We print boat moulds, formwork and furniture from plastic pellets in our own halls, and we pay for every repair ourselves. We need a six-axis industrial robot arm on a floor track, carrying a pellet extruder. Between print jobs the same arm lifts other tools. The print bed, control cabinet and pellet dryer are ours already.

The arm must work on both sides of its track with no blind sector. It runs two shifts a day, indoors, in plastic dust. Our fitters must be able to change a worn wrist on site. A person must be able to free a stopped arm by hand, and every main axis needs a mechanical end stop. Robot safety follows EN ISO 10218-1.

The hall gives 400 V three-phase and air at 6 bar. Pellets are 3 mm and arrive by hose from overhead. Our other tools fit the face ISO 9409-1-125-6-M10.

The maker is an iron foundry with a machine shop. It pours iron no thicker than 60 mm, and its largest milling table takes 2.4 m.

| Need | Target or limit |
|---|---|
| Yearly volume | 100 |
| Reach, first axis to wrist centre | 2.8 m |
| Payload, centre 250 mm before the tool face | 150 kg |
| Swing about the upright axis | 360° |
| Speed of each arm axis | at least 75°/s |
| Track travel | at least 4 m |
| Track speed | at least 1.2 m/s |
| Floor for the bed | 8.0 × 1.6 m |
| Mass, all installed | at most 5.5 t |
| Path error at the nozzle | at most 2 mm |
| Melt output | at least 12 kg/h |
| Wrist change on site | one 8 h shift |
| Selling price | €250,000 |

# The design

**What the load asks**

The payload weighs 150 × 9.81 = 1,470 N. About the wrist's tilt axis, 200 mm behind the tool face, it makes 1,470 × 0.45 = 660 Nm. About the elbow it makes 1,470 × 1.97 = 2.9 kNm, before the arm's own weight. These moments, and 75°/s, size the drives.

**Where the weight is carried**

| Choice | Rejected option, at the brief's limits | Taken |
|---|---|---|
| Arm | Drive in the elbow: axis 2 holds the payload at 3.01 m, 4.4 kNm, plus an 81 kg elbow drive, 0.8 kNm. A balancer on axis 2 can't follow the elbow's angle. | Parallelogram: both drives at the shoulder. Axis 2 holds the payload at no more than 1.05 m, 1.5 kNm. |
| Balance of axis 2 | Dead weight 0.7 m behind: 7.0 kNm / (9.81 × 0.7) = 1.0 t, about 5.6 t in all once 0.15 t of balancers is taken off | Two spring balancers |
| Track drive | Ball screw: 50 mm, 4 m long, whirls near 430 rpm; 1.2 m/s at 40 mm lead needs 1,800 rpm | Rack and pinion |

The crank stays parallel to the upper arm, so a counterweight on it relieves axis 3 at every angle, though it doesn't cancel the full load. It weighs an estimated 280 kg, about 0.7 m behind the shoulder.

The lower arm is 1,050 long, and the wrist centre lies 1,520 out and 225 up from the elbow. The rod's lever is 400 with the arms square and 400 × cos 65° = 169 at 65° from square, where polyurethane buffers end the fold. There the peak torque puts 10.5 / 0.169 = 62 kN into the rod. Its pocketed waist has about 2,500 mm², so 25 MPa.

**Springs that pull when the arm lies down**

Each balancer has two packs in series of three nested springs, about 53 N/mm a pack. With the lower arm at 85° a pack is pressed 234 mm: 12.4 kN. Two balancers at a lever of 282 mm give 7.0 kNm. The inner spring reaches about 720 MPa at the rear end of travel, so the wire is oil-tempered and shot-peened. Its grade, FDSiCr, is meant for static springs, so the fatigue life has to be worked out, and the stress lowered if it falls short.

**Seven drives**

| Axis | Motor | Ratio | Weight asks, Nm | Rated / peak | Speed |
|---|---|---|---|---|---|
| Track | 5 kW | 10 | none | 3 / 11 kN | 1.5 m/s |
| 1 | 5 kW | 178 | none | 2,400 / 7,800 Nm | 100°/s |
| 2 | 5 kW | 201 | 2,400 | 2,800 / 10,500 Nm | 90°/s |
| 3 | 5 kW | 201 | 2,750 | 2,800 / 10,500 Nm | 90°/s |
| 4 | 2.5 kW | 58 | 680 | 850 / 2,200 Nm | 150°/s |
| 5 | 2 kW | 84 | 680 | 740 / 1,500 Nm | 140°/s |
| 6 | 1.5 kW | 93 | depends on tool offset | 380 / 1,020 Nm | 190°/s |

The weight figures are estimates, with balancers and counterweight counted. Axes 1, 2, 3 and 6 use cycloidal reducers, rated 3,100, 4,900, 4,900 and 410 Nm; their own bearings carry the joints, with two more where crank and lower arm turn on one another. Their peak ratings are still to be agreed with the supplier.

Axis 3 has only 50 Nm to spare, which settles two things:
- The 11 kg axis 5 motor sits behind the elbow and drives through a long shaft. At the wrist it would add at least 11 × 9.81 × 1.68 = 181 Nm.
- The 345 mm arm extension is aluminium. In iron it would add about 15 kg, or 140 Nm.

The price aim gives the track and axes 1 to 3 the same type of motor. The trains of axes 1 to 3 use the same two types of idler, and axes 4 and 5 the same intermediate gears.

**Gears the nozzle can feel**

The shoulder pinion runs at π × 0.11 × 50 = 17 m/s, so its flanks are ground. In the wrist no reducer follows the spur gears. I allow 0.03 mm of play per mesh: 0.03/84 + 0.03/(63.75 × 3.29) + 0.03/(54 × 9.88) = 0.00056 rad. At the nozzle, 842 mm from axis 5, that is 0.47 mm. With the 0.2 mm per mesh of the main trains it would be 3.1 mm. Centres are fixed, so each pinion is ground to the measured distance.

**A full circle that still has a stop**

A fixed stop would cost its own width of the swing. A pawl hung behind the turntable swings 21° either way when the base's lug meets it, so ±180° stays free. In a runaway the 25 mm plate bends and is replaced. Polyurethane blocks inside the frame stop axis 2 both ways and axis 3 one way. The crank's pair is harder, because the floor leaves it less stroke.

**A bed longer than the table**

Three 2.4 m modules are spliced and dowelled. Four 3.6 m rails bridge the joints. Rails stand 980 apart and blocks 1,000 apart along the track, so axis 1's peak of 7.8 kNm puts 7.8 kN sideways on each pair of blocks. The pinion has 25 teeth of module 4; a jack screw sets its mesh.

**Melting 12 kg an hour**

A 30 mm screw at 120 rpm, with a 2 mm channel, drags 5.1 cm³/s, about 18 kg/h before losses. A 25 mm screw would drag 13, and its flights take a tenth of that. A rupture disc opens at 170 bar: 17 × 707 = 12 kN, which the double-row thrust bearing must hold. The extruder weighs about 105 kg.

**Pieces and how they are made**

| Pieces | Material | Process | What it asks |
|---|---|---|---|
| Base, turntable, frame, arms, crank, rod, wrist | Ductile iron | Sand casting, milling | 1.2° draft, 3 mm stock, cores |
| Counterweight | Cast iron, S235 slabs | Sand casting; laser cutting | Eight slabs bedded in cored slots, because solid iron would pass 60 mm |
| Gear covers, axis 4 case and lid | Cast iron | Sand casting, milling | Joint faces milled flat |
| Extension, wrist covers, rear hood | Aluminium A356 | Sand casting, milling | Draft, stock, cores |
| Gears | 16MnCr5 | Turning, hobbing, case hardening, grinding | Room for the wheel |
| Pins, shafts | 42CrMo4, S355 | Turning, ground seats | Shoulders |
| Bed, carriage | Mostly S355 | Sawing, flame cutting, welding | Rail and rack seats milled after welding |
| Panels, brackets | Mostly S235, stainless | Laser cutting, bending | Constant thickness |
| Barrel, liners | 42CrMo4 | Turning, grinding | Four 138 mm liners, short enough to grind inside |

At 100 a year patterns pay for themselves, and a cored casting gives gear case, boss and lug in one piece. Welded arms would need fitting and welding each time.

Motors, reducers, rails, bearings, the energy chain, extruder screw, heaters and geared motor are bought.

**Cables and hoses**

An energy chain feeds the carriage. Arm cables rise through a 96 mm bore in axis 1, and coils take the turns of axes 1, 4 and 5. Tool cables run outside in conduit. A wheel with 290 mm of stroke pays out 580 mm as the wrist pulls, and air draws it back. Six buttons in a panel's slot release the arm's brakes singly, live only while a key at the cabinet is held.

**Building and repairing it**

1. Weld, level and splice the bed; fit rails, rack and carriage.
2. Build turntable, frame, axis 1 reducer and base as one unit, and bolt it on.
3. Fit the axis 2 reducer and lower in crank and lower arm together; add the axis 3 reducer, gears, covers and motors.
4. Build the upper arm with its wrist on the bench and hang it on the elbow shafts.
5. Add rod, counterweight, balancers, harness, oil and extruder.

The wrist leaves by eight M10 screws, and its drive shaft parts at a jaw coupling. The axis 6 cables part under a side cover, but their plugs don't pass the wrist's 16 mm cable hole and must be taken off the cables first.

**Check against the brief**

| Target | Verdict |
|---|---|
| Volume 100 a year | Processes chosen for it; capacity to be tested |
| Reach 2.8 m | Not shown in work: 2.80 m, at the fold buffers, with nothing in reserve. Each degree kept clear of them costs 3 mm, so an arm must grow to make that up |
| Payload 150 kg | To be tested; axis 3 is the tightest. It and axis 5 have under a tenth in hand on estimated weights, so the pieces must be weighed and the motors' mean torque over a cycle calculated first |
| Swing 360° | Met: ±180° |
| Axis speed 75°/s | Met: 90°/s at the slowest |
| Track travel, speed | Met: 4.7 m, 1.5 m/s |
| Floor 8.0 × 1.6 m | Met: 7.22 × 1.40 m |
| Mass 5.5 t | 4.75 t estimated; to be weighed |
| Path error 2 mm | To be tested; axis 5's spur gears use 0.47 mm and axis 4's up to 0.34 mm. The reducers' lost motion and the arm's flex must be added to these |
| Melt 12 kg/h | To be tested |
| Wrist change in 8 h | To be tested |
| Tool face | Met: ISO 9409-1-125-6-M10 |
| Two shifts a day in plastic dust | Not shown: the lives of springs, reducers, thrust bearing and seals are still to be calculated |
| 400 V, air at 6 bar | Motors and conduit slide are made for them; the 230 V heaters also need a neutral, which the buyer has yet to confirm |
| 3 mm pellets by hose | Met: a spigot of 32 mm bore takes them in, and a screen with 1.8 mm slots stops them |
| Iron 60 mm, table 2.4 m | Table: met, bed modules are 2.4 m long. Iron: missed by the counterweight, whose walls beside the rod's channel are 64 mm thick. They must be cored to under 60 mm, and the weight that this costs made up in steel. The other castings' thickest sections are still to be measured |
| End stops on the main axes | Missed by axis 3: downwards, and upwards too with the lower arm far forward, it ends only on the small fold buffers, and the payload alone brings them 0.5 × 150 × (1.97 × 1.57)² = 720 J, about 10 J per cm³, far more than polyurethane takes up. They must be sized for the loaded arm with axes 2 and 3 running toward each other at 90°/s each, without costing the stretched arm any of its 65° |
| Arm freed by hand | Missed for one person alone: one holds the key at the cabinet while another presses the button, and it needs 24 V. A key beside the buttons, which stays turned to leave a hand for the arm and keeps all drives off until it is turned back, and a 24 V battery in the frame must replace the cabinet's; how hard the arm is to push, and how it sinks on an open brake, have to be worked out |
| EN ISO 10218-1 | To be assessed with the cabinet |
| Price €250,000 | Not costed; shared motors and gears, and sand castings, serve it |

Trade-offs I accept:
- At full load axis 3 accelerates on its peak rating.
- The shoulder motors stand 338 mm from the shoulder line. That costs two idlers a side and their inertia.
- Flank grinding goes to an outside firm and is untried; a first set has to be measured for the 0.03 mm of play.
- The extruder turns all round only on a straight wrist.
- Balancers must be opened in a press. Their six head screws, undone elsewhere, would let fly springs still pressed 107 mm, 5.7 kN, so they are shear-off screws, whose smooth heads give ordinary tools no hold.
- An eye drawn off its pin would snap back at least as hard, so a worn balancer is swapped whole, with its drawbar blocked at length. With the lower arm 10° behind upright, about 25 mm of the drawbar is bare. A two-part steel collar, cut to the eye, fills that gap: it is bolted on with the arm a little further back, and takes the springs off both pins as the arm comes forward. Two collars come with each spare balancer, one of them already on its drawbar. A collar comes off only in the press, or on the arm once that has gone further back and loosened it. Undone on a loose balancer, it would let the eye snap shut with 6.3 kN, so each collar is stamped with this warning. That alone leaves the hazard open: the collar must also lock itself shut while loaded.

The model that follows has neither the larger end stop for axis 3 nor the new hand release yet, and the balancers' collar isn't drawn either. Besides the points left open above, three tasks hold up its release:
1. Swap a balancer with its drawbar blocked.
2. Calculate axis 3's end stop and the blow it puts into the rod, then test it with the loaded arm.
3. Have one person free the arm with the mains off.

design.py (build123d, millimetres) builds the pieces and their assembly, and ends with product, the parts list, where each made piece names the folder of its shop programs. Part 1 of 7:

FILE: design.py
"""Six-axis parallelogram arm (2.8 m, 150 kg) on a floor track, with a pellet extruder."""
import math
from contextlib import contextmanager
from functools import cache, wraps

from build123d import *


# ---------------------------------------------------------------- axes and pose
BASE_Z, SHOULDER_X, SHOULDER_Z = 370, 240, 800
LOWER_ARM, CRANK_ARM, ARM_OFFSET, UPPER_ARM, FLANGE_X = 1050, 400, 225, 1520, 200
A1, A2, A3, A4, A5, A6 = -13.5, 40.5, 56, -16, -57, 9
TRAVEL = (-2280, 2420)
AXIS_2, AXIS_3, FOLD = (-70, 85), (-28, 110), 65  # ranges; the most that either may lead the other by

DRAFT, STOCK = 1.2, 3  # of sand castings
PLAY, SHRINK = 0.04, 0.06  # on diameter: off a pilot, onto a press fit
DOWEL_PLAY, DOWEL_POSITION = 0.02, 0.02  # round a dowel in a slot or ground hole; the zone that a jig-bored hole's axis lies in
SEAT_PLAY = 0.15  # on the milled seat of a bought unit's large pilot
SQUEEZED = 0.75  # of an O-ring's cord
SHIM = 1  # the mean pack; each is picked to the measured gap
PITCH = {3: 0.5, 4: 0.7, 5: 0.8, 6: 1, 8: 1.25, 10: 1.5, 12: 1.75, 16: 2, 20: 2.5, 24: 3}
FINE_PITCH = {10: 1, 14: 1.5}
CENTRE, SADDLE = [(0, 0)], 10


def tight(d):
    """The mean interference of a bearing ring on its k6 journal or in its N7 seat."""
    return round(0.003 * math.sqrt(d), 2)


def journal(d):
    return d + tight(d)


def housed(d):
    return d - tight(d)


def polar(r, angle, about=(0, 0)):
    return about[0] + r * math.cos(math.radians(angle)), about[1] + r * math.sin(math.radians(angle))


def ring(pcd, count, first=0, about=(0, 0)):
    return [polar(pcd / 2, first + k * 360 / count, about) for k in range(count)]


def grid(us, vs):
    return [(u, v) for u in us for v in vs]


def pair(size, about=0):
    return about - size, about + size


def shifted(spots, by):
    return [(u + by[0], v + by[1], *rest) for u, v, *rest in spots]


def shafts(start, *meshes):
    """Centres of a gear train; each mesh is (module, teeth, teeth, direction)."""
    centres = [start]
    for module, first, second, angle in meshes:
        centres.append(polar(module * (first + second) / 2, angle, centres[-1]))
    return centres


# ---------------------------------------------------------------- track
MODULE = 2400  # the longest bed module that the table takes
MODULE_Y = [-2700, -300, 2100]
SLEEPER_Y = [y + step for y in MODULE_Y for step in (-1110, -300, 300, 1110)]  # each module has a sleeper at its very end
SLEEPER, SLEEPER_TOP, LEVEL_X = (1400, 160, 25), 45, 610
BEAM, BEAM_TOP = (120, 160, 10, 20), 205
RAIL_X, RAIL_Z, RAIL_W, RAIL_H = 490, 227, 45, 38  # size 45 profile rail
RAIL_L, RAIL_Y = 3600, pair(1800, MODULE_Y[1])  # each rail bridges a joint of the bed, and the two meet on one milled seat
SEAT_HOLES, RAIL_HOLES = ([(0, y) for y in range(60 - length // 2, length // 2, 120)] for length in (MODULE, RAIL_L))
BLOCKS, BLOCK_H, BLOCK_HOLES = grid(pair(RAIL_X), pair(500)), 70, grid(pair(30), pair(30))
RACK_M, RACK_TEETH, TRACK_PINION_Z = 4, 191, 25
RACK_X, RACK_Z, RACK_W, RACK_H = 335, 100, 50, 40  # pitch line, underside
RACK_RUN = RACK_TEETH * RACK_M * math.pi
RACK_HOLES = [(28, y) for y in range(-1080, 1081, 240)]
TRACK_DRIVE = (RACK_X - RACK_M * TRACK_PINION_Z / 2, 760)  # behind the robot
CARRIAGE_Z, CARRIAGE_TOP = 295, 330
STRIKER_Y, STOP_X, STOP_Y, BUFFER_Z = (-540, 400), 60, 3060, 225
SPLICE_HOLES, LIFTING_HOLES = grid(pair(60), pair(35)), grid(pair(450), (-350, 820))
SPLICE_DOWELS, HOME_SWITCH, CAM_TOP = grid(pair(60), [0]), [(-554, 150)], 274
JACK_X, JACK_Z, JACK_SCREWS = TRACK_DRIVE[0] - 134, 10, grid([0], pair(20))
CHAIN_X, CHAIN_W, CHAIN_H, CHAIN_PITCH = -203, 184, 84, 91
CHAIN_LINKS = (27, 7, 17)  # lower run, bend, upper run
CHAIN_R = CHAIN_PITCH / 2 / math.sin(math.pi / 2 / CHAIN_LINKS[1])
CHAIN_LOW, CHAIN_END_Y = 89, -950
CHAIN_BEND_Y = CHAIN_END_Y - CHAIN_LINKS[2] * CHAIN_PITCH
CHAIN_FIXED_Y = CHAIN_BEND_Y + CHAIN_LINKS[0] * CHAIN_PITCH
CHAIN_HOLES, CHAIN_LANES = grid(pair(83), (55, 85)), (-60, -30, 8, 42, 62)
CARRIAGE_TIES, GATE_TIE = [(-520, -330), (-530, 330), (-280, 760), (-20, 760)], (52, -430)
TRAY_HOLES = grid(pair(103), pair(MODULE_Y[0] - SLEEPER_Y[0]))
JACKS, ADAPTER_HOLES, ADAPTER_SINK = ring(1000, 3, 18), ring(420, 8, 22.5), 20.5
GLIDE_R, GLIDE_T, GLIDE_SCREWS = 264, 5, ring(500, 4, 45)

# ---------------------------------------------------------------- base and axis 1
BASE_BOLTS, BASE_PADS, PAD_Z, NECK_Z = ring(670, 12, 15), ring(670, 12), 160, 250
SLEEVES = [BASE_BOLTS[0], BASE_BOLTS[6]]
HOOD_SCREWS, HOOD_T = BASE_PADS[8:11], 4
PLUG_PLATE_Y, PLUG_PLATE_SCREWS = -545, grid((-260, 100, 260), [-520])
POWER_SOCKET, POWER_SCREWS, BASE_SOCKETS = (-30, 76), grid(pair(16), pair(51.5)), [(205, 105), (85, 55)]  # size 16B bulkhead housing; measurement, customer
BRACKET_SCREWS = grid(pair(50, -185), (-615, -570))
HOOD_CLAMP, HOOD_SLOTS, SCREEN_SCREW = (40, -600), {190: 130, -15: 80}, (190, 20)  # each slot: its middle and its length
BOX_AT = (-16, 76)
BOX, BOX_WALL, BOX_FLOOR, BOX_SCREWS = (130, 80), 5, 8, shifted(grid(pair(57), pair(57)), BOX_AT)  # across and deep
GLAND, GLAND_L, POWER_BUNDLE = (-6, 44), 32, 25
PLATE_EARTH, SLEEPER_EARTH, CASE_EARTH = (-62, 96), (160, 0), (-116, -440)
COLLAR_Z, TABLE_Z, RIM_Z, DECK_Z, DECK_T = 330, 372, 428, 440, 25
RV1_OUTPUT_HOLES, RV1_CASE_HOLES = ring(220, 12, 15), ring(386, 16, 11.25)
DECK_SCREWS = [*grid((-100, 20, 140, 262), pair(297)), *grid([322], pair(150))]
MOTOR_PLATE_SCREWS = [(-275, 418), (-180, 372), (-350, 230), (-283, 165)]
FRAME_DOWELS, MOTOR_PLATE_DOWELS = [(-40, -297), (200, 297)], [(-215, 410), (-315, 196)]
EAR_BOSS, EAR_WAY = Pos(-342, 190, 0) * Rot(0, 0, 227), 68  # on the side of the axis 1 motor's ear; how far in the oil comes down
EAR_FILLER, EAR_PLUG = (EAR_BOSS * Pos(0, 0, z) * Plane.YZ.location for z in (405, 360))
LEVEL_PLUG = (80, 418)  # the oil stands at 413.5, over four fifths of the teeth and up to the idlers' upper balls
SUMP, SUMP_DRAIN, OIL_WAYS = (184, 5), (76, 231), ring(168, 3, 90)  # across and deep; out and up
DRAINS, TABLE_POST, SYNC_SCREWS = grid([215], pair(170)), (-80, 398), grid((120, 180), [-232])
BASE_DRAIN = Pos(0, 173, SUMP_DRAIN[1]) * Rot(-90, 0, 0)  # under the axis 1 reducer
PAWL_X, PAWL_Z, PAWL_R, PAWL_SWING, PAWL_PAD, PAWL_SEAT = -228, 394, 32, 21, 8, 38

# ---------------------------------------------------------------- gearing
M, FINE_M, COARSE_M = 2.5, 1.5, 3
BACKLASH, WRIST_BACKLASH = 0.1, 0.015  # off each tooth; the wrist's gears have no reducer after them
TEETH_Z, TRAIN_Z = (9, 24), (3, 31, 42, 64)  # faces of the main axes' teeth; of the wrist's first wheel, its last wheel, and the lid
INPUT_HUB, END_FLOAT, RELIEF = (-8, 15), 0.3, (38, 1.5)  # of the wrist's gear shafts; across and deep under their inner rings
SPLINE, SPLINE_PILOT = (46, 52), (55, 7)  # minor and major diameter; across and long
CENTRE_Z, INPUT_Z, LARGE_IDLER_Z, SMALL_IDLER_Z, SLEW_PINION_Z, SHOULDER_PINION_Z = 100, 109, 71, 40, 20, 44
PINION_Z, FIRST_WHEEL_Z, SECOND_WHEEL_Z, ROLL_WHEEL_Z, TILT_WHEEL_Z, BEVEL_Z = 17, 72, 51, 78, 56, (18, 36)
RV1_RATIO, RV2_RATIO, RV6_RATIO, TRACK_RATIO = 35.61, 81, 93, 10
SLEW_TEETH = (CENTRE_Z, LARGE_IDLER_Z, SMALL_IDLER_Z, SLEW_PINION_Z)
SHOULDER_TEETH = (INPUT_Z, SMALL_IDLER_Z, LARGE_IDLER_Z, SHOULDER_PINION_Z)
SLEW_SHAFTS = shafts((0, 0), *[(M, a, b, way) for a, b, way in zip(SLEW_TEETH, SLEW_TEETH[1:], (130, 138, 115))])
SHOULDER_SHAFTS = shafts((0, 0), *[(M, a, b, way) for a, b, way in zip(SHOULDER_TEETH, SHOULDER_TEETH[1:], (166.5, 257, 256))])
ROLL_SHAFTS = shafts((0, ARM_OFFSET), (COARSE_M, ROLL_WHEEL_Z, PINION_Z, 146), (M, SECOND_WHEEL_Z, PINION_Z, 192), (FINE_M, FIRST_WHEEL_Z, PINION_Z, 270))
TILT_SHAFTS = shafts((0, 0), (COARSE_M, TILT_WHEEL_Z, PINION_Z, 180), (M, SECOND_WHEEL_Z, PINION_Z, 180), (FINE_M, FIRST_WHEEL_Z, PINION_Z, 180))
GEAR_ROOM = 36  # from an idler's boss to its lid
SLEW_Z = RIM_Z - GEAR_ROOM
MOTOR_HOLES, MOTOR_PILOT, WRIST_MOTOR_HOLES, WRIST_MOTOR_PILOT = ring(165, 4, 45), 130, ring(108, 4, 45), 80

# ---------------------------------------------------------------- frame, about axis 2
OUTPUT_Y, CHEEK_Y, SEAT_Y, PANEL_Y, JOINT_Y = 170, 185, 268, 320, 345
FLOOR_Z = DECK_Z - SHOULDER_Z
FLOOR_PLUG, FLOOR_TIES = (-360, 0), [(-100, 0), (15, -140), (15, 140)]
STEP_X, STEP_T, STEP_TIES = -378, 10, [(-400, -128), (-440, 135)]  # the floor steps down where the cables cross under the crank
DECK_TOOLING = [*shifted([FLOOR_PLUG], (SHOULDER_X, 0)), *grid([80], pair(297)), (322, 0)]  # the oil's way in, and clamping holes
RV2_OUTPUT_HOLES, RV2_CASE_HOLES = ring(180, 12, 15), ring(298, 16, 11.25)
COVER_RIM = [(0, 0, 203), (-181, 50, 150), (-212, -92, 126), (-312, -298, 22), (-182, -298, 22), (-140, -210, -20), (80, -170, 20)]
COVER_SCREWS = [(-274, 141), (-189, 182), (-103, 184), (7, 185), (110, 149), (172, 69), (177, -52), (118, -143), (5, -179), (-92, -178), (-310, 20)]
COVER_POSTS, OIL_PLUGS, VENT_PLUG = [(-322, -107), (-306, 98)], [(-80, 140), (-120, -100)], (-176, 136)
RIM_HOLES = [polar(220, angle) for angle in (-36, -24, -12, 0, 12, 24)]
WING_HOLES = [*[polar(220, angle) for angle in (6, 18, 32, 62)], *grid((-44, 15, 62), [215])]
CHAMBER_DRAINS, CHAMBER_FOOT = grid([round(SHOULDER_SHAFTS[3][0])], pair(JOINT_Y - 10)), -317.4  # under the motor pinions
COVER_JACKS = [(62, -168), (-322, -40)]
SHOULDER_SYNC, SHOULDER_SYNC_SCREWS = Pos(238, -CHEEK_Y, 22) * Rot(0, 0, -DRAFT) * Plane.YZ.location * Pos(-20, 0), grid([0], pair(15))
# Buffers stand in pairs on anvils inside the cheeks, where the heels and horns of the lower arm's legs meet them, and on the floor under the crank.
# The crank's pair is of a harder grade, because the frame's floor leaves it the shorter stroke
STOP_BUFFER, STOP_PLATE, STOP_SCREWS, ANVIL_T = (100, 50, 80), 8, grid(pair(25), [0]), 36  # long, wide, high
HEEL, HORN, HORN_Y = Pos(-88, 0, 220) * Rot(0, -90, 0), Rot(0, 120, 0) * Pos(0, 0, 220) * Rot(0, 90, 0), 164
CRANK_HEEL = Rot(0, 174.16, 0) * Pos(235, 0, 127.9)
ANVILS = [Rot(0, limit, 0) * face * Pos(0, 0, STOP_BUFFER[2]) * Rot(0, 180, 0) for limit, face in zip((*AXIS_2, AXIS_3[0]), (HEEL, HORN, CRANK_HEEL))]
SHOULDER_STOPS = [anvil * Pos(0, y, 0) for anvil, aside in zip(ANVILS, (141, 141, 80)) for y in pair(aside)]
PANEL_SCREWS, BOARD_POSTS = [(-98, -206), (112, -207), (66, -337), (-55, -337)], [(-52, -228), (84, -228), (52, -312), (-52, -312)]
BUTTON_SLOT, BUTTON_SLANT, SILL_Z, LINTEL_Z = (24, -270), 55, -325, -216
BUTTONS = [polar(across, BUTTON_SLANT + 90, polar(along, BUTTON_SLANT, BUTTON_SLOT)) for across in (13, -13) for along in (36, 0, -36)]
BRAKE_SUPPLY, BRAKE_PLUGS, BRAKE_OHMS = (-26, -229), grid([-26], range(-244, -305, -12)), (32, 32, 32, 48, 48, 48)
BUS_PLUG, RESOLVER_PLUGS, CELL_HOLDER = (-26, -229), grid([-32], range(-244, -305, -12)), (42, -248)
PIVOT, BALANCER_Y, LUG_Y = (45, 279), 295, 240

# ---------------------------------------------------------------- lower arm, crank, balancers
# along the arm, rear, front, half width, corner radius
ARM_ROWS = [(0, -152, 158, 160, 22), (110, -112, 166, 160, 28), (220, -68, 171, 157, 36), (345, -36, 172, 149, 44), (470, -25, 170, 141, 48), (620, -21, 153, 139, 48),
            (760, -25, 130, 153, 44), (900, -52, 104, 172, 32), (1050, -78, 78, 175, 22)]
ARM_WALL, FOOT_GAP, EAR_GAP, EAR_Y = 17, 118, 131, 182
ARM_WINDOW, ARM_WINDOW_SCREWS = Pos(161, 0, 548) * Rot(0, -6.5, 0), grid([0], pair(66))
ARM_TOOLING = [(120, 150), (-62, 150), (42, 935), (-12, 935)]  # clamping holes
STUB_NIPPLE = Rot(0, 240, 0) * Pos(0, -136, 164.3)  # it feeds the room between the crank stub's seal and bearing
ELBOW_CLAMP, WINDOW_TIES = (-150, -400, 955), grid([0], pair(28))
CRANK_Y, ROD_FORK_Y = (56, 104, 110), (36, 80)
WEIGHT_SCREWS, WEIGHT_SEAT, WEIGHT_BACK = grid((-543, -508), pair(79)), 5, -862
WEIGHT_SINKS = [(-27, 65), (-42, 80)]  # each pair of screws: floor of the counterbore, length
WEIGHT_PLATE_SCREWS = grid(pair(151), (-120, 120))
# The counterweight is cored to walls under 60, and steel slabs fill the slots
WEIGHT_SLOTS = {33: [(-880, 118), (-655, 26), (-728, -98), (-768, -126), (-880, -126)], 120: [(-880, 186), (-632, 110), (-666, 48), (-840, -138), (-880, -138)],
                190: [(-880, 150), (-695, 86), (-840, -130), (-880, -130)], 262: [(-880, 112), (-734, 50), (-840, -120), (-880, -120)]}
OVERRUN, EAR_ROOM, EAR_ROOM_Y = 4.5, (-620, -500, -480, -314), 152  # degrees that the crank may go on into its buffers; the room of the axis 1 motor's ear, about axis 2
ROD_PIN_SCREW, ROD_PIN_TURNS, ROD_NUT = (-3, -32), (0, -85), ROD_FORK_Y[1] + 0.5  # the nut clamps the bearing, not the fork
CRANK_TOOLING, ROD_TOOLING = [(-170, -70), (-345, -115), (-330, 20)], grid([0], (130, 525, 920))  # clamping holes
CRANK_BUFFER, TAIL_BUFFER = Pos(-344, 0, 77) * Rot(0, 22, 0), Pos(-294, 0, -68) * Rot(0, 153, 0)
BALANCER_D, BALANCER_BORE, BALANCER_TUBE, DRAWBAR_D, EYE_NECK = 194, 184, (70, 712), 70, 52
BALANCER_SPAN = math.dist(PIVOT, polar(LOWER_ARM, 90 - A2))
DRAWBAR, PISTON_T, BALANCER_CAP, GUIDE_RIM, SPRING_PILOT, SPRING_STOCK = 605, 16, 12, 6, 90, 0.2
PISTON_Z = BALANCER_SPAN - EYE_NECK - DRAWBAR
SPRING_L = (BALANCER_TUBE[1] - BALANCER_CAP - PISTON_Z - GUIDE_RIM) / 2
SPRING_SEATS = [PISTON_Z, PISTON_Z + SPRING_L, PISTON_Z + SPRING_L + GUIDE_RIM, PISTON_Z + 2 * SPRING_L + GUIDE_RIM]
OUTER_SPRING, MIDDLE_SPRING, INNER_SPRING, SPRING_FREE = (16, 180, 6.25), (13, 144, 7.75), (11, 114, 10), 400  # wire, outside, active coils; 6 to 13 kN together
SPRING_WIRE = "EN 10270-2 FDSiCr, 1550 MPa"  # oil-tempered, shot-peened after coiling

# ---------------------------------------------------------------- upper arm, from the elbow
HOUSING_X, ELBOW_Y, HOUSING_TOP = (-200, 138), 125, 354
ELBOW_LOCK = 100
HOUSING_TOOLING, WEB_TOOLING = grid((-75, 5, 40, 80), [374]), [(-335, 35), (-120, 30)]  # clamping holes
WEB_TIES, LID_TIE, HOOD_NOTCH, DRESS_TIES = [(-96, -5), (-225, 40)], (-85, 305), (-82, 112), grid((-20, 90), [-125])
CASE_FLOOR_X, CASE_X, LID_X = -225, -289, -309
CASE_SCREWS = [(100, 325), (100, 125), (-100, 125), (-25, 371)]
LID_SCREWS = [(-165, 383), (-232, 362), (-272, 305), (-272, 225), (-215, 135)]
LID_DOWELS = [(-262, 178), (62, 372)]
REAR_HOOD_SCREWS, HOOD_SEAT_X = [(131, 170), (131, 275), (-131, 135), (15, 384)], LID_X - 9
CUSTOMER_Y, CUSTOMER_AT = 116, (-388, 180)
CUSTOMER_SCREWS, CUSTOMER_SOCKETS = grid(pair(30), pair(62)), [(2, -44), (-12, -15), (0, 14), (-10, 45)]
CUSTOMER_EARTHS = [(-20, -42), (17, -26), (-22, 12), (17, -2)]  # a screw for the screen at each socket
DRESS_POSTS, POST_L, CLAMP_H, CONDUIT_D, WRIST_CONDUIT_D = grid((-140, 90), pair(60)), 70, 52, 66, 56
DRESS_Z, DRESS_T, DRESS_SIDE = HOUSING_TOP + STOCK + 1 + POST_L, 8, -165
RETRACTOR_SCREWS, GUIDE_SCREWS, MAST, MAST_L = grid((-100, 50), pair(20)), grid((120, 240), [0]), (-170, 215), 385
AIR_SCREWS = [grid((-15, 80), [z]) for z in (352, 402)]
LOOP_X, LOOP_R, LOOP_Z, GUIDE_X, PAY_OUT = -125, 140, 552, 315, 290
TUBE_X = (162, 765, 1110)  # rear face, joint to the extension, joint to the wrist
TUBE_SCREWS, FLANGE_W, FLANGE_T = ring(206, 16, 11.25), 198, (32, 20)
FLANGE_SCREWS = [*grid(pair(86), pair(65)), *grid(pair(65), pair(86))]
TUBE_TOOLING, WIRE_HOLE, GUIDE_TUBE_D = ring(104, 4, 45), (55, 0), 16
TUBE_END_X, ROLL_SEAT, ROLL_KEY_X, TUBE_NUT = CASE_FLOOR_X - TRAIN_Z[2], 165, -227, (160, 190, 16)
MOTOR5_X, MOTOR6_X, RV6_X = -160, 60, 112
RV6_PORTS = [Rot(turn, 0, 0) * Pos(87, 0, 79.5) for turn in (0, 180)]  # to fill and to drain
HUB_L, JAW_GAP, STUB_COLLAR = 25, 16, 5  # jaw coupling size 19
COUPLING_L, COUPLING_X = 2 * HUB_L + JAW_GAP, (MOTOR5_X + 23, TUBE_X[2] - 20)

# ---------------------------------------------------------------- wrist, from its centre
WRIST_BACK, FORK_GAP, CROTCH_X, WRIST_Y = TUBE_X[2] - UPPER_ARM, 86, -182, 127
WRIST_RIM = [(0, 0, 106), (-294, 64, 30), (-294, -64, 30)]
WRIST_SCREWS = [*grid([-311], pair(54)), *grid([-212], pair(87)), *grid([-96], pair(92)), *[polar(99, angle) for angle in (-78, 78, -28, 28)]]
CABLE_COVER_SCREWS, CROTCH_PLUGS, CHEEK_TIE, CHEEK_SOCKET = WRIST_SCREWS[:2] + WRIST_SCREWS[4:8], grid([0], pair(40)), (-105, 0), (-200, 11)
TRUNNION_HOLES, CARRIER_HOLES, CAP_HOLES = ring(66, 8, 22.5), ring(122, 4, 45), ring(138, 6, 30)
RV6_CASE_HOLES, RV6_OUTPUT_HOLES, RV6_DOWEL = ring(144, 12, 15), ring(62, 6), [polar(47, 210)]
WRIST_DOWELS, TRUNNION_DOWELS = [(-268, 78), (-150, -88)], ring(66, 4, 45)
PARTITION_Y, CROSS_BEARING_Y, BEVEL_HUBS = (36, 46, 68), 38, (61, 45, 19)  # its faces and boss; from the apex to the pinion's back, the wheel's back and front
TOOL_HOLES, TOOL_DOWEL = ring(125, 6, 30), [polar(62.5, 0)]  # ISO 9409-1-125-6-M10

# ---------------------------------------------------------------- extruder, from the tool flange
TOOL_ADAPTER_HOLES = ring(214, 6)
TUBING, POSTS, POST_Z, CASE_Y = (40, 40, 5), grid((20, 332), pair(152)), (-560, 137), 172
SCREW_X, SCREW_D, SCREW_LEAD, BARREL_D = 250, 30, 30, 60
BARREL_Z, NOZZLE_Z, GEARMOTOR_Z = (-640, -10), -712, 189
THRUST_W, SCREW_COLLAR = 23.8, 8  # of the screw's bearing, and under it
THRUST_Z = POST_Z[1] - THRUST_W
FAN_Z, FAN_HOLES = (-9, -101, -233, -323, -455), grid(pair(35.75), pair(35.75))  # 80 mm fan
HEATER_Z, BURST_Z, HEAT_BREAK = range(-180, -586, -135), -602, 6
BURST_PORT = (10, 11, 6.1)  # M10x1 melt-pressure port: thread, depth to the cone, throat
LINER_D, LINER_L, LINERS, BARREL_END = 40, 138, 4, -4.3
PAN_X, PAN_Z, PAN_SCREWS = (110, 300), -645, grid([0], pair(90))
SIDE_PLATE_SCREWS, SLOT_SCREWS = grid((20, 332), (115, -415, -530)), grid((20, 332), [-182])
GUARD_SCREWS = grid(pair(152), (-20, -500))
FEED_HOLES, GEARMOTOR_HOLES = ring(98, 4, 45), grid((85, 300), pair(100))
INLET_Z, HOPPER_X, MIXER_Z = 28, 425, 275
IO_Z, IO_PORTS, LEAD_HOLES = (-215, -345, -470), grid((-70, -25, 25, 70), pair(20)), [*grid(pair(55), (-280, -408)), (0, -408)]
RISER_HOLE, CASE_TIES = (56, -143), [(-105, -120), (-105, 30), (105, -170), (105, 30)]
THERMO_PORTS, STAY_FOOT, STAY_SCREWS = grid((-47, 0, 47, 90), [0]), grid((310, 338), [-66]), [(397, 284), (440, 260)]
TOOL_POSTS, TOOL_CLAMP_AT, TOOL_BRACKET_Y = grid([13], (-50, -125)), (-165, -55), CASE_Y + 128
VALVE_SCREWS, LOADER_SCREWS, LOADER_AT = grid((125, 235), [-152]), grid([-152], (45, 80)), (485, -140, 20)

IRON, GREY_IRON, CAST_AL, AL = "ductile iron", "cast iron", "aluminium A356", "aluminium 6061-T6"
S235, S355, C45, CRMO = "mild steel S235", "structural steel S355", "steel C45", "alloy steel 42CrMo4"
GEAR_STEEL, STAINLESS = "case-hardening steel 16MnCr5", "stainless steel 304"
WHITE, BLACK, GREEN, STEEL = "#ebe9e4 paint", "#26282b paint", "#2c7a2e paint", "steel"


# ================================================================ modelling features
FEATURES, GATHERED = [], []
AXES = {"X": ((1, 0, 0), (0, 1, 0), (0, 0, 1)), "Y": ((0, 1, 0), (1, 0, 0), (0, 0, 1)), "Z": ((0, 0, 1), (1, 0, 0), (0, 1, 0))}
SIDES = (("-Y", -1), ("+Y", 1))


def piece(name, **entry):
    """Names a piece for the parts list. Its function runs once, and keeps the features it was built from."""
    def named(function):
        @wraps(function)
        @cache
        def make():
            FEATURES.clear()
            shape = function()
            make.features = list(FEATURES)
            return shape
        make.name, make.entry = name, entry
        return make
    return named


def made(name, material, finish, **words):
    return piece(name, folder=name.lower().replace(" ", "_"), material=material, finish=finish, **words)


def bought(name, catalogue, finish=STEEL, **words):
    return piece(name, bought=catalogue, finish=finish, **words)


def feature(kind, **sizes):
    FEATURES.append(dict(kind=kind, **sizes))


def point(axis, level, u, v):
    """u and v are the other two coordinates, in the order x, y, z."""
    normal, first, second = map(Vector, AXES[axis[-1]])
    return normal * level + first * u + second * v


def on(side, level, spots=CENTRE, at=Location()):
    """Places on the face that looks toward side ("+X", "-Y", ...), with z pointing out of it."""
    normal, first, _ = AXES[side[-1]]
    out = Vector(normal) * (-1 if side[0] == "-" else 1)
    return [at * Plane(point(side, level, *spot), first, out).location for spot in spots]


def rounded(corners):
    """The corner circles of a polygon of (u, v, radius), anticlockwise; a hollow corner has a negative radius."""
    if sum(a[0] * b[1] - a[1] * b[0] for a, b in zip(corners, [*corners[1:], corners[0]])) < 0:
        corners = corners[::-1]
    circles = []
    for before, (u, v, r), after in zip([corners[-1], *corners], corners, [*corners[1:], corners[0]]):
        a, b = (Vector(u, v) - Vector(*before[:2])).normalized(), (Vector(*after[:2]) - Vector(u, v)).normalized()
        centre = Vector(u, v) + (b - a).normalized() * (2 * r / (a + b).length)
        circles.append((centre.X, centre.Y, math.copysign(r, a.cross(b).Z)))
    return circles


def rect(u0, u1, v0, v1, r):
    return rounded([(u0, v0, r), (u1, v0, r), (u1, v1, r), (u0, v1, r)])


def disc(d, spot=(0, 0)):
    return [(*spot, d / 2)]


def inset(circles, by):
    return [(u, v, r - by) for u, v, r in circles]


def outline(circles, axis="Z", level=0):
    """Arcs and their tangents round a row of circles (u, v, radius)."""
    if len(circles) == 1:
        return Wire.make_circle(circles[0][2], Plane(on(axis, level, [circles[0][:2]])[0]))
    following = [*circles[1:], circles[0]]
    normals = [math.degrees(math.atan2(b[1] - a[1], b[0] - a[0]) - math.acos((a[2] - b[2]) / math.dist(a[:2], b[:2]))) for a, b in zip(circles, following)]
    edges = []
    for a, b, come, go in zip(circles, following, [normals[-1], *normals], normals):
        sweep = (go - come) % 360 - 360 * (a[2] < 0)
        start, middle, end, onward = (point(axis, level, *polar(c[2], angle, c)) for c, angle in ((a, come), (a, come + sweep / 2), (a, go), (b, go)))
        edges += [Edge.make_three_point_arc(start, middle, end), Edge.make_line(end, onward)]
    return Wire(edges)


def prism(axis, shape, start, end):
    """A straight extrusion of corner circles, or of a polygon of (u, v)."""
    wire = outline(shape, axis, start) if len(shape[0]) == 3 else Wire.make_polygon([point(axis, start, *corner) for corner in shape])
    return Solid.extrude(Face(wire), point(axis, end - start, 0, 0))


def block(x, y, z):
    return prism("Z", [(x[0], y[0]), (x[1], y[0]), (x[1], y[1]), (x[0], y[1])], *z)


def lofted(axis, sections, edge=0, ends=(-1,), ruled=True):
    """A loft through (level, circles), with its end rounded by edge."""
    solid = Solid.make_loft([outline(circles, axis, level) for level, circles in sections], ruled)
    levels = [sections[k][0] for k in ends]
    rims = [e for e in solid.edges() if any(abs(e.center().dot(point(axis, 1, 0, 0)) - level) < 0.01 for level in levels)]
    return solid.fillet(edge, rims) if edge else solid


def slab(axis, circles, start, end, edge=0, draft=DRAFT):
    """A drafted extrusion that narrows toward its end."""
    return lofted(axis, [(start, circles), (end, inset(circles, abs(end - start) * math.tan(math.radians(draft))))], edge)


def parted(axis, circles, start, end, edge=0, parting=0):
    """An extrusion with draft both ways from the parting."""
    return lofted(axis, [(level, inset(circles, abs(level - parting) * math.tan(math.radians(DRAFT)))) for level in (start, parting, end)], edge, (0, -1))


def limb_section(rear, front, half, r, bevel=0, swap=False):
    """The section of a cast limb, drafted from the parting at v = 0, with round or bevelled corners."""
    lean = (half - bevel) * math.tan(math.radians(DRAFT))
    upper = [(front - lean, half, r), (rear + lean, half, r)]
    if bevel:
        upper = [(front - lean, half - bevel, r), (front - lean - bevel, half, r), (rear + lean + bevel, half, r), (rear + lean, half - bevel, r)]
    corners = [(front, 0, 400), *upper, (rear, 0, 400), *[(u, -v, r) for u, v, r in upper[::-1]]]
    return rounded([(v, u, r) for u, v, r in corners] if swap else corners)


def revolved(profile):
    """A body of revolution about z, from (radius, z)."""
    return Solid.revolve(Face(Wire.make_polygon([(r, 0, z) for r, z in profile])), 360, Axis.Z)


def cut(*solids):
    if GATHERED:
        GATHERED[-1].extend(solids)
    else:
        add(list(solids), mode=Mode.SUBTRACT)


@contextmanager
def machining():
    """The faces, bores and holes inside it come off the casting in one cut."""
    GATHERED.append([])
    yield
    cut(*GATHERED.pop())


def cast(part, *cores):
    """Ends the raw casting: what is built so far is the pattern's body, and the cores hollow it."""
    body = part.part
    if cores:
        cut(*cores)
    feature("casting", body=body, cores=cores, raw=part.part)


def contour(start, steps, way, bevel, square=0):
    """(radius, z) along steps of (diameter, end) or (diameter, diameter, end), with the outside corners chamfered, but for those of the diameter square."""
    points, z = [], start
    for *diameters, end in steps:
        points += [p for p in ((diameters[0] / 2, z), (diameters[-1] / 2, end)) if p not in points[-1:]]
        z = end
    path, out = [(points[0][0] - way * 9, start), *points, (points[-1][0] - way * 9, z)], []
    for before, corner, after in zip(path, path[1:], path[2:]):
        a, b = Vector(corner) - Vector(before), Vector(after) - Vector(corner)
        if corner[0] not in (0, square / 2) and a.normalized().cross(b.normalized()).Z * way > 0.99:
            size = min(bevel, a.length / 2.5, b.length / 2.5)
            out += [tuple(Vector(corner) - a.normalized() * size)[:2], tuple(Vector(corner) + b.normalized() * size)[:2]]
        else:
            out.append(corner)
    return out


def turned(start, outside, inside=0, bevel=0.8, square=0, mode=Mode.ADD):
    """A turned body about z. inside is a through bore's diameter, or steps like the outside's."""
    inside = inside if isinstance(inside, list) else [(inside, outside[-1][-1])]
    outer, inner = contour(start, outside, 1, bevel, square), contour(start, inside, -1, bevel)
    blank = revolved(outer + inner[::-1])
    feature("turned", start=start, outside=outside, inside=inside, bevel=bevel, square=square, blank=blank)
    add(blank, mode=mode)


def thread(d, start, end, pitch=None, male=True):
    feature("thread", places=[Pos(0, 0, max(start, end))], d=d, depth=abs(end - start), pitch=pitch or PITCH[d], male=male, start=start, end=end)


def tip(module, teeth):
    return module * (teeth + 2)


def flank(module, teeth, backlash):
    """(radius, degrees from the tooth's middle) of the hobbed root fillet, and of the 20 degree involute above it."""
    pitch, pressure, nose = module * teeth / 2, math.radians(20), 0.2 * module
    base, deep = pitch * math.cos(pressure), 1.25 * module - nose
    aside = math.pi * module / 4 - backlash / 2 + deep * math.tan(pressure) + nose / math.cos(pressure)
    root = []
    for angle in (90, 60, 42, 31, 24.5, 20):
        run = deep / math.tan(math.radians(angle))
        x, y = polar(-nose, angle, (-run, pitch - deep))
        root.append((math.hypot(x, y), math.degrees(math.atan2(x, y) + (aside + run) / pitch)))
    half = (math.pi * module / 2 - backlash) / 2 / pitch + math.tan(pressure) - pressure
    radii = [root[-1][0] + (pitch + module - root[-1][0]) * share for share in (0.12, 0.3, 0.52, 0.76, 1)]
    return root + [(r, math.degrees(half - math.tan(math.acos(base / r)) + math.acos(base / r))) for r in radii]


def toothed(teeth, points, level=0):
    edges, (root, foot), (top, land) = [], points[0], points[-1]
    for middle in (k * 360 / teeth for k in range(teeth)):
        spot = lambda r, angle: Vector(*polar(r, middle + angle), level)
        edges += [Edge.make_spline([spot(r, -a) for r, a in points]), Edge.make_three_point_arc(spot(top, -land), spot(top, 0), spot(top, land)),
                  Edge.make_spline([spot(r, a) for r, a in points[::-1]]), Edge.make_line(spot(root, foot), spot(root, 360 / teeth - foot))]
    return Wire(edges)


def gear(module, teeth, start, outside, inside=0, backlash=BACKLASH, stubs=0):
    """A turned blank with spur teeth on the step that has their tip diameter; they run on through so many lower steps as stubs. The flanks are ground after hardening, to ISO 1328 grade 5."""
    ends = [start, *[step[-1] for step in outside]]
    k = [step[0] for step in outside].index(tip(module, teeth))
    rim, last = module * (teeth - 2.7), k + 1 + stubs
    turned(start, [*outside[:k], (rim, ends[last]), *outside[last:]], inside, square=rim, mode=Mode.PRIVATE)
    crown = Solid.extrude(Face(toothed(teeth, flank(module, teeth, backlash), ends[k]), [outline(disc(rim), "Z", ends[k])]), (0, 0, ends[last] - ends[k]))
    if stubs:
        crown &= revolved([(0, start), *contour(start, [(tip(module, teeth) + 4, ends[k + 1]), *outside[k + 1:last]], 1, 0.8), (0, ends[last])])
    add(FEATURES[-1]["blank"].fuse(crown, glue=not stubs), clean=False)
    FEATURES[-1].update(outside=outside, square=tip(module, teeth))
    feature("teeth", module=module, teeth=teeth, backlash=backlash, start=ends[k], end=ends[last])


def splined(module, teeth, major, start, end):
    """An involute spline through a bore, drawn tight on the flanks of the stub teeth that it takes."""
    side = [(r, angle) for r, angle in flank(module, teeth, 2 * WRIST_BACKLASH) if r < major / 2 + 0.5]
    corners = [polar(r, k * 360 / teeth + way * angle) for k in range(teeth) for way in (-1, 1) for r, angle in side[::-way]]
    feature("spline", corners=corners, start=start, end=end)
    cut(prism("Z", corners, start, end))


def keyway(width, reach, start, end):
    """DIN 6885, through a bore."""
    feature("keyway", width=width, reach=reach, start=start, end=end)
    cut(block((0, reach), pair(width / 2), (start, end)))


def keyseat(width, floor, middle, length):
    """DIN 6885 A, in a shaft."""
    milled("+X", floor, [(0, z, width / 2) for z in pair((length - width) / 2, middle)], 0.6 * width + 0.4)


def drill_point(d):
    return d / 2 / math.tan(math.radians(59))


def holes(places, d, depth, blind=False, ream=False, sink=0, mate=None):
    """mate names the piece that they are drilled and reamed with, the two screwed together and marked as a pair."""
    mouth = [(sink / 2, 1), (sink / 2, 0), (d / 2, (d - sink) / 2)] if sink else [(d / 2, 1)]
    tool = revolved([(0, 1), *mouth, (d / 2, -depth), (0, -depth - drill_point(d))])
    feature("holes", places=places, d=d, depth=depth, blind=blind, ream=ream, sink=sink, mate=mate)
    cut(*[place * tool for place in places])


def dowelled(places, d, depth=11, mate=None):
    holes(places, d, depth, blind=True, ream=True, mate=mate)


def dowel_slot(side, level, spot, d, toward=(0, 0), depth=11):
    """It points at the pilot or dowel that places the piece, so that its own dowel only keeps the piece from turning."""
    angle = math.degrees(math.atan2(spot[1] - toward[1], spot[0] - toward[0]))
    floor = level + (depth if side[0] == "-" else -depth)
    milled(side, floor, [(*polar(way, angle, spot), (d + DOWEL_PLAY) / 2) for way in pair(1)], depth + 0.5)


def jig_bored(places):
    """The drawing's entry for dowel holes that must meet those of another piece."""
    return {"features": [{"at": [round(v, 2) for v in (place * Pos(0, 0, -5)).position], "size": "H7", "position": DOWEL_POSITION} for place in places]}


def tapped(places, d, depth, blind=True, pitch=None):
    pitch = pitch or PITCH[d]
    core = round(d - pitch + 0.01, 1)
    full, drilled = (depth, depth + 3 * pitch) if blind else (depth + 2 * pitch, depth + 4 * pitch)
    tool = revolved([(0, 1), (d / 2, 1), (d / 2, -full), (core / 2, -full), (core / 2, -drilled), (0, -drilled - drill_point(core))])
    feature("tapped", places=places, d=d, depth=depth, full=full, pitch=pitch, core=core, drilled=drilled, male=False)
    cut(*[place * tool for place in places])


def oil_port(places, d, depth):
    """A drilling for oil or grease, with a fine thread in its mouth."""
    holes(places, d - FINE_PITCH[d], depth)
    tapped(places, d, d, pitch=FINE_PITCH[d])


def coned_port(places, d, seat, throat):
    """A fine thread that ends in a 90 degree sealing cone, with a throat on through the wall."""
    pitch = FINE_PITCH[d]
    core, full = d - pitch, seat - 1.5 * pitch
    tool = revolved([(0, 1), (d / 2, 1), (d / 2, -full), (core / 2, -full), (core / 2, -seat), (0, -seat - core / 2)])
    holes(places, throat, seat + core)
    feature("coned port", places=places, d=d, depth=full, pitch=pitch, core=core, seat=seat, male=False)
    cut(*[place * tool for place in places])


def bore(places, d, depth, lead=0, above=0):
    """A round seat with a flat floor and a lead-in; with no depth, a spot face through the stock above."""
    mouth = [(d / 2 + lead, 0), (d / 2, -lead)] if lead else [(d / 2, above)]
    tool = revolved([(0, mouth[0][1]), *mouth, (d / 2, -depth), (0, -depth)])
    feature("bore", places=places, d=d, depth=depth, lead=lead, above=above)
    cut(*[place * tool for place in places])


def sealed_bore(places, d, depth, cord):
    """The seat of a pilot, with a step in which its flange squeezes an O-ring."""
    bore(places, d + 3 * cord, SQUEEZED * cord)
    bore([place * Pos(0, 0, -SQUEEZED * cord) for place in places], d + SEAT_PLAY, depth - SQUEEZED * cord, lead=0.3)


def shaft_seat(places, d, play=0):
    """The blind seat of a gear shaft's bearing. Only the outer ring meets the shoulder."""
    bore(places, d, 14 + play, lead=0.5)
    bore([place * Pos(0, 0, -14 - play) for place in places], *RELIEF)


def spot_face(places, d, above=STOCK + 2):
    bore(places, d, 0, above=above)


def milled(side, floor, circles, height=STOCK + 1):
    """A face or pocket: all inside the outline is cut away, from height above the floor down to it."""
    feature("milled", places=on(side, floor), wire=outline(circles, side, floor), height=height, corner=min(abs(c[2]) for c in circles))
    cut(prism(side, circles, floor, floor + (-height if side[0] == "-" else height)))


def faced(side, level, height=2 * STOCK + 2):
    milled(side, level, rect(-1500, 1500, -1500, 1500, 50), height)


def sawn(axis, start, end, width, height=None, wall=0, r=0, about=(0, 0)):
    """A length of bar, tube or hollow section."""
    def section(less):
        (u0, u1), (v0, v1) = pair(width / 2 - less, about[0]), pair((height or 0) / 2 - less, about[1])
        return disc(width - 2 * less, about) if not height else rect(u0, u1, v0, v1, r - less) if r else [(u0, v0), (u1, v0), (u1, v1), (u0, v1)]
    blank = prism(axis, section(0), start, end)
    feature("sawn", axis=axis, start=start, end=end, width=width, height=height, wall=wall, r=r, about=about, blank=blank)
    add(blank)
    if wall:
        cut(prism(axis, section(wall), start, end))


def bend_zone(t):
    """Inner radius and developed length of a right-angled bend."""
    return 1.5 * t, math.pi / 2 * (1.5 + 0.43) * t


def bend_loss(t):
    return 2 * (bend_zone(t)[0] + t) - bend_zone(t)[1]


def plate(flat, t, bends=(), level=0):
    """Sheet or plate from its flat. A bend is (a point under the wall's outside, direction outward, 1 up or -1 down); the outermost comes first."""
    feature("plate", flat=flat.face(), t=t, bends=bends, level=level)
    solid, (r, zone) = Solid.extrude(flat.face(), (0, 0, t)), bend_zone(t)
    for spot, direction, way in bends:
        out = Vector(polar(1, direction))
        start = Plane(Vector(spot) - out * (r + t), z_dir=out)
        hinge = Axis(start.origin + Vector(0, 0, t + r if way > 0 else -r), out.cross(Vector(0, 0, way)))
        stays, flange = solid.split(start, Keep.BOTTOM), solid.split(start.offset(zone), Keep.TOP)
        knee = Solid.revolve(stays.faces().sort_by(Axis(start.origin, out))[-1], 90, hinge)
        solid = stays.fuse(knee, flange.translate(out * -zone).rotate(hinge, 90))
    add(solid.translate((0, 0, level)))


def shape(circles, mode=Mode.ADD):
    add(Face(outline(circles)), mode=mode)


def pierce(spots, d):
    add([Face(outline(disc(d, spot))) for spot in spots], mode=Mode.SUBTRACT)


# ================================================================ track
@made("Sleeper", S355, BLACK)
def make_sleeper():
    length, width, thick = SLEEPER
    with BuildPart() as part:
        sawn("X", *pair(length / 2), width, thick, about=(0, SLEEPER_TOP - thick / 2))
        tapped(on("+Z", SLEEPER_TOP, grid(pair(LEVEL_X), [0])), 20, thick, blind=False)
        holes(on("+Z", SLEEPER_TOP, grid(pair(665), [45])), 22, thick)  # for M20 floor anchors, which belong to the building
        tapped(on("+Z", SLEEPER_TOP, [SLEEPER_EARTH]), 6, 12)
        tapped(on("+Z", SLEEPER_TOP, [*shifted(grid(pair(TRAY_HOLES[-1][0]), [0]), (CHAIN_X, 0)), *shifted(CHAIN_HOLES, (CHAIN_X, CHAIN_FIXED_Y))]), 6, 12)
    return part.part


@made("Bed beam", S355, BLACK)
def make_bed_beam():
    with BuildPart() as part:
        sawn("Y", *pair(MODULE / 2), *BEAM)
        for side, way in (("-X", -1), ("+X", 1)):
            tapped(on(side, way * BEAM[0] / 2, [(math.copysign(MODULE / 2, y) - y, z) for y, z in SPLICE_HOLES]), 10, BEAM[2], blind=False)
            holes(on(side, way * BEAM[0] / 2, [(math.copysign(MODULE / 2, y) - y, z) for y, z in SPLICE_DOWELS]), 10, BEAM[2] + 1, ream=True)
    return part.part


@made("Rail seat", S355, BLACK)
def make_rail_seat():
    with BuildPart() as part:
        sawn("Y", *pair(MODULE / 2), 70, 25, about=(0, 12.5))
        milled("+Z", RAIL_Z - BEAM_TOP, rect(-90, RAIL_W / 2, -1300, 1300, 25))
        tapped(on("+Z", RAIL_Z - BEAM_TOP, SEAT_HOLES), 12, RAIL_Z - BEAM_TOP, blind=False)
    return part.part


@made("Rack ledge", S355, BLACK)
def make_rack_ledge():
    with BuildPart() as part:
        sawn("Y", *pair(MODULE / 2), 85, 30, about=(RAIL_X - BEAM[0] / 2 - RACK_X - 42.5, -10))
        milled("+Z", 0, rect(-90, RACK_W - RACK_M, -1300, 1300, 25), 6)  # seat and shoulder, true to the rail's
        tapped(on("+Z", 0, RACK_HOLES), 12, 25, blind=False)
    return part.part


@made("Rack", C45, STEEL)
def make_rack():
    pitch, lean = math.pi * RACK_M, math.tan(math.radians(20))
    gap = [(depth, way * (pitch / 4 + BACKLASH / 2 - depth * lean)) for depth, way in ((-RACK_M - 1, -1), (1.25 * RACK_M, -1), (1.25 * RACK_M, 1), (-RACK_M - 1, 1))]
    comb = [(x, y + (k - RACK_TEETH / 2) * pitch) for k in range(RACK_TEETH + 1) for x, y in gap]
    with BuildPart() as part:
        sawn("Y", *pair(MODULE / 2 - 0.5), RACK_W, RACK_H, about=(RACK_W / 2 - RACK_M, RACK_H / 2))
        bore(on("+Z", RACK_H, RACK_HOLES), 20, 13)
        holes(on("-Z", 0, RACK_HOLES), 13.5, RACK_H - 13)
        cut(prism("Z", [*comb, (-20, comb[-1][1]), (-20, comb[0][1])], -1, RACK_H + 1))
    return part.part


@made("End plate", S235, BLACK)
def make_end_plate():
    with BuildPart() as part:
        with BuildSketch(mode=Mode.PRIVATE) as flat:
            RectangleRounded(BEAM[0] - 8, BEAM[1] - 8, BEAM[3] - 4)
            pierce(CENTRE, 10)
        plate(flat, 8)
    return part.part


def splice_plate(circles):
    """Its dowel holes are reamed with the beams', once the rails are in line."""
    with BuildPart() as part:
        with BuildSketch(mode=Mode.PRIVATE) as flat:
            shape(circles)
            pierce(SPLICE_HOLES, 12)
        plate(flat, 8)
        holes(on("+Z", 8, SPLICE_DOWELS), 10, 9, ream=True)
    return part.part


@made("Splice plate", S235, BLACK)
def make_splice_plate():
    return splice_plate(rect(-90, 90, -57.5, 57.5, 10))


@made("Home cam", S235, BLACK)
def make_home_cam():
    """A taller splice plate, which the carriage's home switch passes."""
    return splice_plate(rect(-90, 90, -57.5, CAM_TOP - BEAM_TOP + BEAM[1] / 2, 10))


@made("Jack block", C45, "blackened steel")
def make_jack_block():
    """Its screw moves the gearbox toward the rack until the mesh has its play, and backs it there."""
    with BuildPart() as part:
        sawn("Y", -30, 30, 30, 2 * JACK_Z, about=(0, JACK_Z))
        holes(on("+Z", 2 * JACK_Z, JACK_SCREWS), 11, 2 * JACK_Z)
        tapped(on("-X", -15, [(0, JACK_Z)]), 10, 30, blind=False)
    return part.part


@made("Stop post", S355, BLACK)
def make_stop_post():
    with BuildPart() as part:
        sawn("Z", *pair(65, BUFFER_Z), 130, 25, about=(0, 12.5))
        tapped(on("-Y", 0, [(0, BUFFER_Z)]), 12, 25, blind=False)
    return part.part


@made("Stop knee", S355, BLACK)
def make_stop_knee():
    """It backs the stop post, and leads the buffer's 70 kN into two sleepers."""
    with BuildPart() as part:
        with BuildSketch(mode=Mode.PRIVATE) as flat:
            Polygon((-730, SLEEPER_TOP), (170, SLEEPER_TOP), (170, BUFFER_Z - 65), (85, BUFFER_Z + 60), (25, BUFFER_Z + 60), (25, BUFFER_Z - 65), (-200, BUFFER_Z - 65), (-730, SLEEPER_TOP + 50), align=None)
        plate(flat, 40, level=-20)
    return part.part


@made("Levelling pad", S235, "zinc steel")
def make_levelling_pad():
    with BuildPart() as part:
        with BuildSketch(mode=Mode.PRIVATE) as flat:
            Circle(45)
        plate(flat, 8)
    return part.part


@made("Chain tray", S235, "#55585c paint")
def make_chain_tray():
    half, high, t = 119, 95, 2
    with BuildPart() as part:
        with BuildSketch(mode=Mode.PRIVATE) as flat:
            Rectangle(2 * (half + high - bend_loss(t)), MODULE - 2)
            pierce(TRAY_HOLES + shifted(CHAIN_HOLES, (0, CHAIN_FIXED_Y - MODULE_Y[1])), 6.6)
        plate(flat, t, [((half, 0), 0, 1), ((-half, 0), 180, 1)])
    return part.part


BLOCK_SCREWS = [spot for centre in BLOCKS for spot in shifted(BLOCK_HOLES, centre)]
GEARBOX_SCREWS = ring(200, 4, 0, TRACK_DRIVE)

@made("Carriage plate", S355, "#3c3e42 paint")
def make_carriage_plate():
    thick = CARRIAGE_TOP - CARRIAGE_Z
    with BuildPart() as part:
        with BuildSketch(mode=Mode.PRIVATE) as flat:
            shape(rect(-580, 580, -600, 890, 25))
            pierce([TRACK_DRIVE], 134)
        plate(flat, thick, level=CARRIAGE_Z)
        for x, y in BLOCKS:
            milled("-Z", RAIL_Z + BLOCK_H, rect(*pair(50, x), *pair(72, y), 11))
        bore(on("+Z", CARRIAGE_TOP, BLOCK_SCREWS), 18, 11)
        holes(on("-Z", RAIL_Z + BLOCK_H, BLOCK_SCREWS), 11, 23)
        tapped(on("+Z", CARRIAGE_TOP, ADAPTER_HOLES), 20, thick, blind=False)
        tapped(on("+Z", CARRIAGE_TOP, GEARBOX_SCREWS), 12, 22)
        tapped(on("+Z", CARRIAGE_TOP, CARRIAGE_TIES), 6, 10)
        tapped(on("+Z", CARRIAGE_TOP, shifted(JACK_SCREWS, (JACK_X, TRACK_DRIVE[1]))), 10, 18)
        tapped(on("+Z", CARRIAGE_TOP, HOME_SWITCH), 12, thick, blind=False, pitch=1)
        tapped(on("+Z", CARRIAGE_TOP, LIFTING_HOLES), 10, thick, blind=False)
    return part.part


@made("Carriage beam", S355, BLACK)
def make_carriage_beam():
    with BuildPart() as part:
        sawn("X", -400, 400, 100, 120, 8, 16, about=(0, CARRIAGE_Z - 60))
    return part.part


@made("Adapter plate", S355, "#3c3e42 paint")
def make_adapter_plate():
    with BuildPart() as part:
        with BuildSketch(mode=Mode.PRIVATE) as flat:
            shape([circle for jack in JACKS for circle in ((*jack, 95), (0, 0, 415))])
        plate(flat, BASE_Z - CARRIAGE_TOP, level=CARRIAGE_TOP)
        bore(on("+Z", BASE_Z, SLEEVES), 30, 12, lead=1)
        tapped(on("-Z", CARRIAGE_TOP, BASE_BOLTS + JACKS), 20, 40, blind=False)
        bore(on("+Z", BASE_Z, ADAPTER_HOLES), 33, ADAPTER_SINK)
        holes(on("-Z", CARRIAGE_TOP, ADAPTER_HOLES), 22, 21)
        tapped(on("+Z", BASE_Z, GLIDE_SCREWS), 5, 13)
        tapped(on("+Z", BASE_Z, [GATE_TIE]), 6, 10)
    return part.part


@made("Track pinion", GEAR_STEEL, STEEL)
def make_track_pinion():
    with BuildPart() as part:
        gear(RACK_M, TRACK_PINION_Z, 0, [(tip(RACK_M, TRACK_PINION_Z), 44), (70, 56)], 40)
        keyway(12, 23.3, 0, 56)
    return part.part


@made("End washer", C45, "blackened steel")
def make_end_washer():
    with BuildPart() as part:
        turned(0, [(50, 8)], 11)
    return part.part


# ================================================================ base and frame fittings
@made("Guide sleeve", C45, "blackened steel")
def make_guide_sleeve():
    with BuildPart() as part:
        turned(-12, [(30 - PLAY, 12)], 21)
    return part.part


@made("Connector hood", S235, WHITE)
def make_connector_hood():
    half, skirt = 305, 305 + PAD_Z - bend_loss(HOOD_T)
    side = [(half - 45, -630, 12), (half - 20, -605, 4), (half + 15, -605, 4), (skirt, -640, 10), (skirt, -330, 10), (half - 25, -330, 4), (215, -200, 4)]
    with BuildPart() as part:
        with BuildSketch(mode=Mode.PRIVATE) as flat:
            shape(rounded([*side, *[(-x, y, r) for x, y, r in side[::-1]]]))
            Circle(312, mode=Mode.SUBTRACT)
            for x, length in HOOD_SLOTS.items():
                with Locations((x, -585)):
                    SlotOverall(length, 62, mode=Mode.SUBTRACT)
            pierce(HOOD_SCREWS, 13.5)
            pierce(PLUG_PLATE_SCREWS + BRACKET_SCREWS, 6.6)
            pierce([HOOD_CLAMP], 11)
        plate(flat, HOOD_T, [((half, 0), 0, -1), ((-half, 0), 180, -1)], PAD_Z)
    return part.part


@made("Connector plate", S235, WHITE)
def make_connector_plate():
    flange = PAD_Z - bend_loss(HOOD_T) - PLUG_PLATE_Y
    with BuildPart() as part:
        with BuildSketch(mode=Mode.PRIVATE) as flat:
            shape(rect(-290, 290, 8, flange - 505, 5))
            pierce([(140, 120), (140, 95), (255, 120)], 14)
            pierce([*BOX_SCREWS, *[polar(30, angle, BASE_SOCKETS[0]) for angle in (0, 180, 270)]], 5.5)
            with Locations(grid([140], (33, 62))):
                SlotOverall(18, 6, mode=Mode.SUBTRACT)
            shape(shifted(rect(-18, 18, -42, 42, 2), POWER_SOCKET), Mode.SUBTRACT)
        plate(flat, HOOD_T, [((0, PAD_Z), 90, -1)])
        tapped(on("+Z", HOOD_T, [*shifted(POWER_SCREWS, POWER_SOCKET), PLATE_EARTH, SCREEN_SCREW]), 4, HOOD_T, blind=False)
        tapped(on("+Z", HOOD_T, BASE_SOCKETS), 20, HOOD_T, blind=False, pitch=1.5)
        holes(on("+Y", PAD_Z, [(x, HOOD_T + PLUG_PLATE_Y - y) for x, y in PLUG_PLATE_SCREWS]), 6.6, HOOD_T)
    return part.part
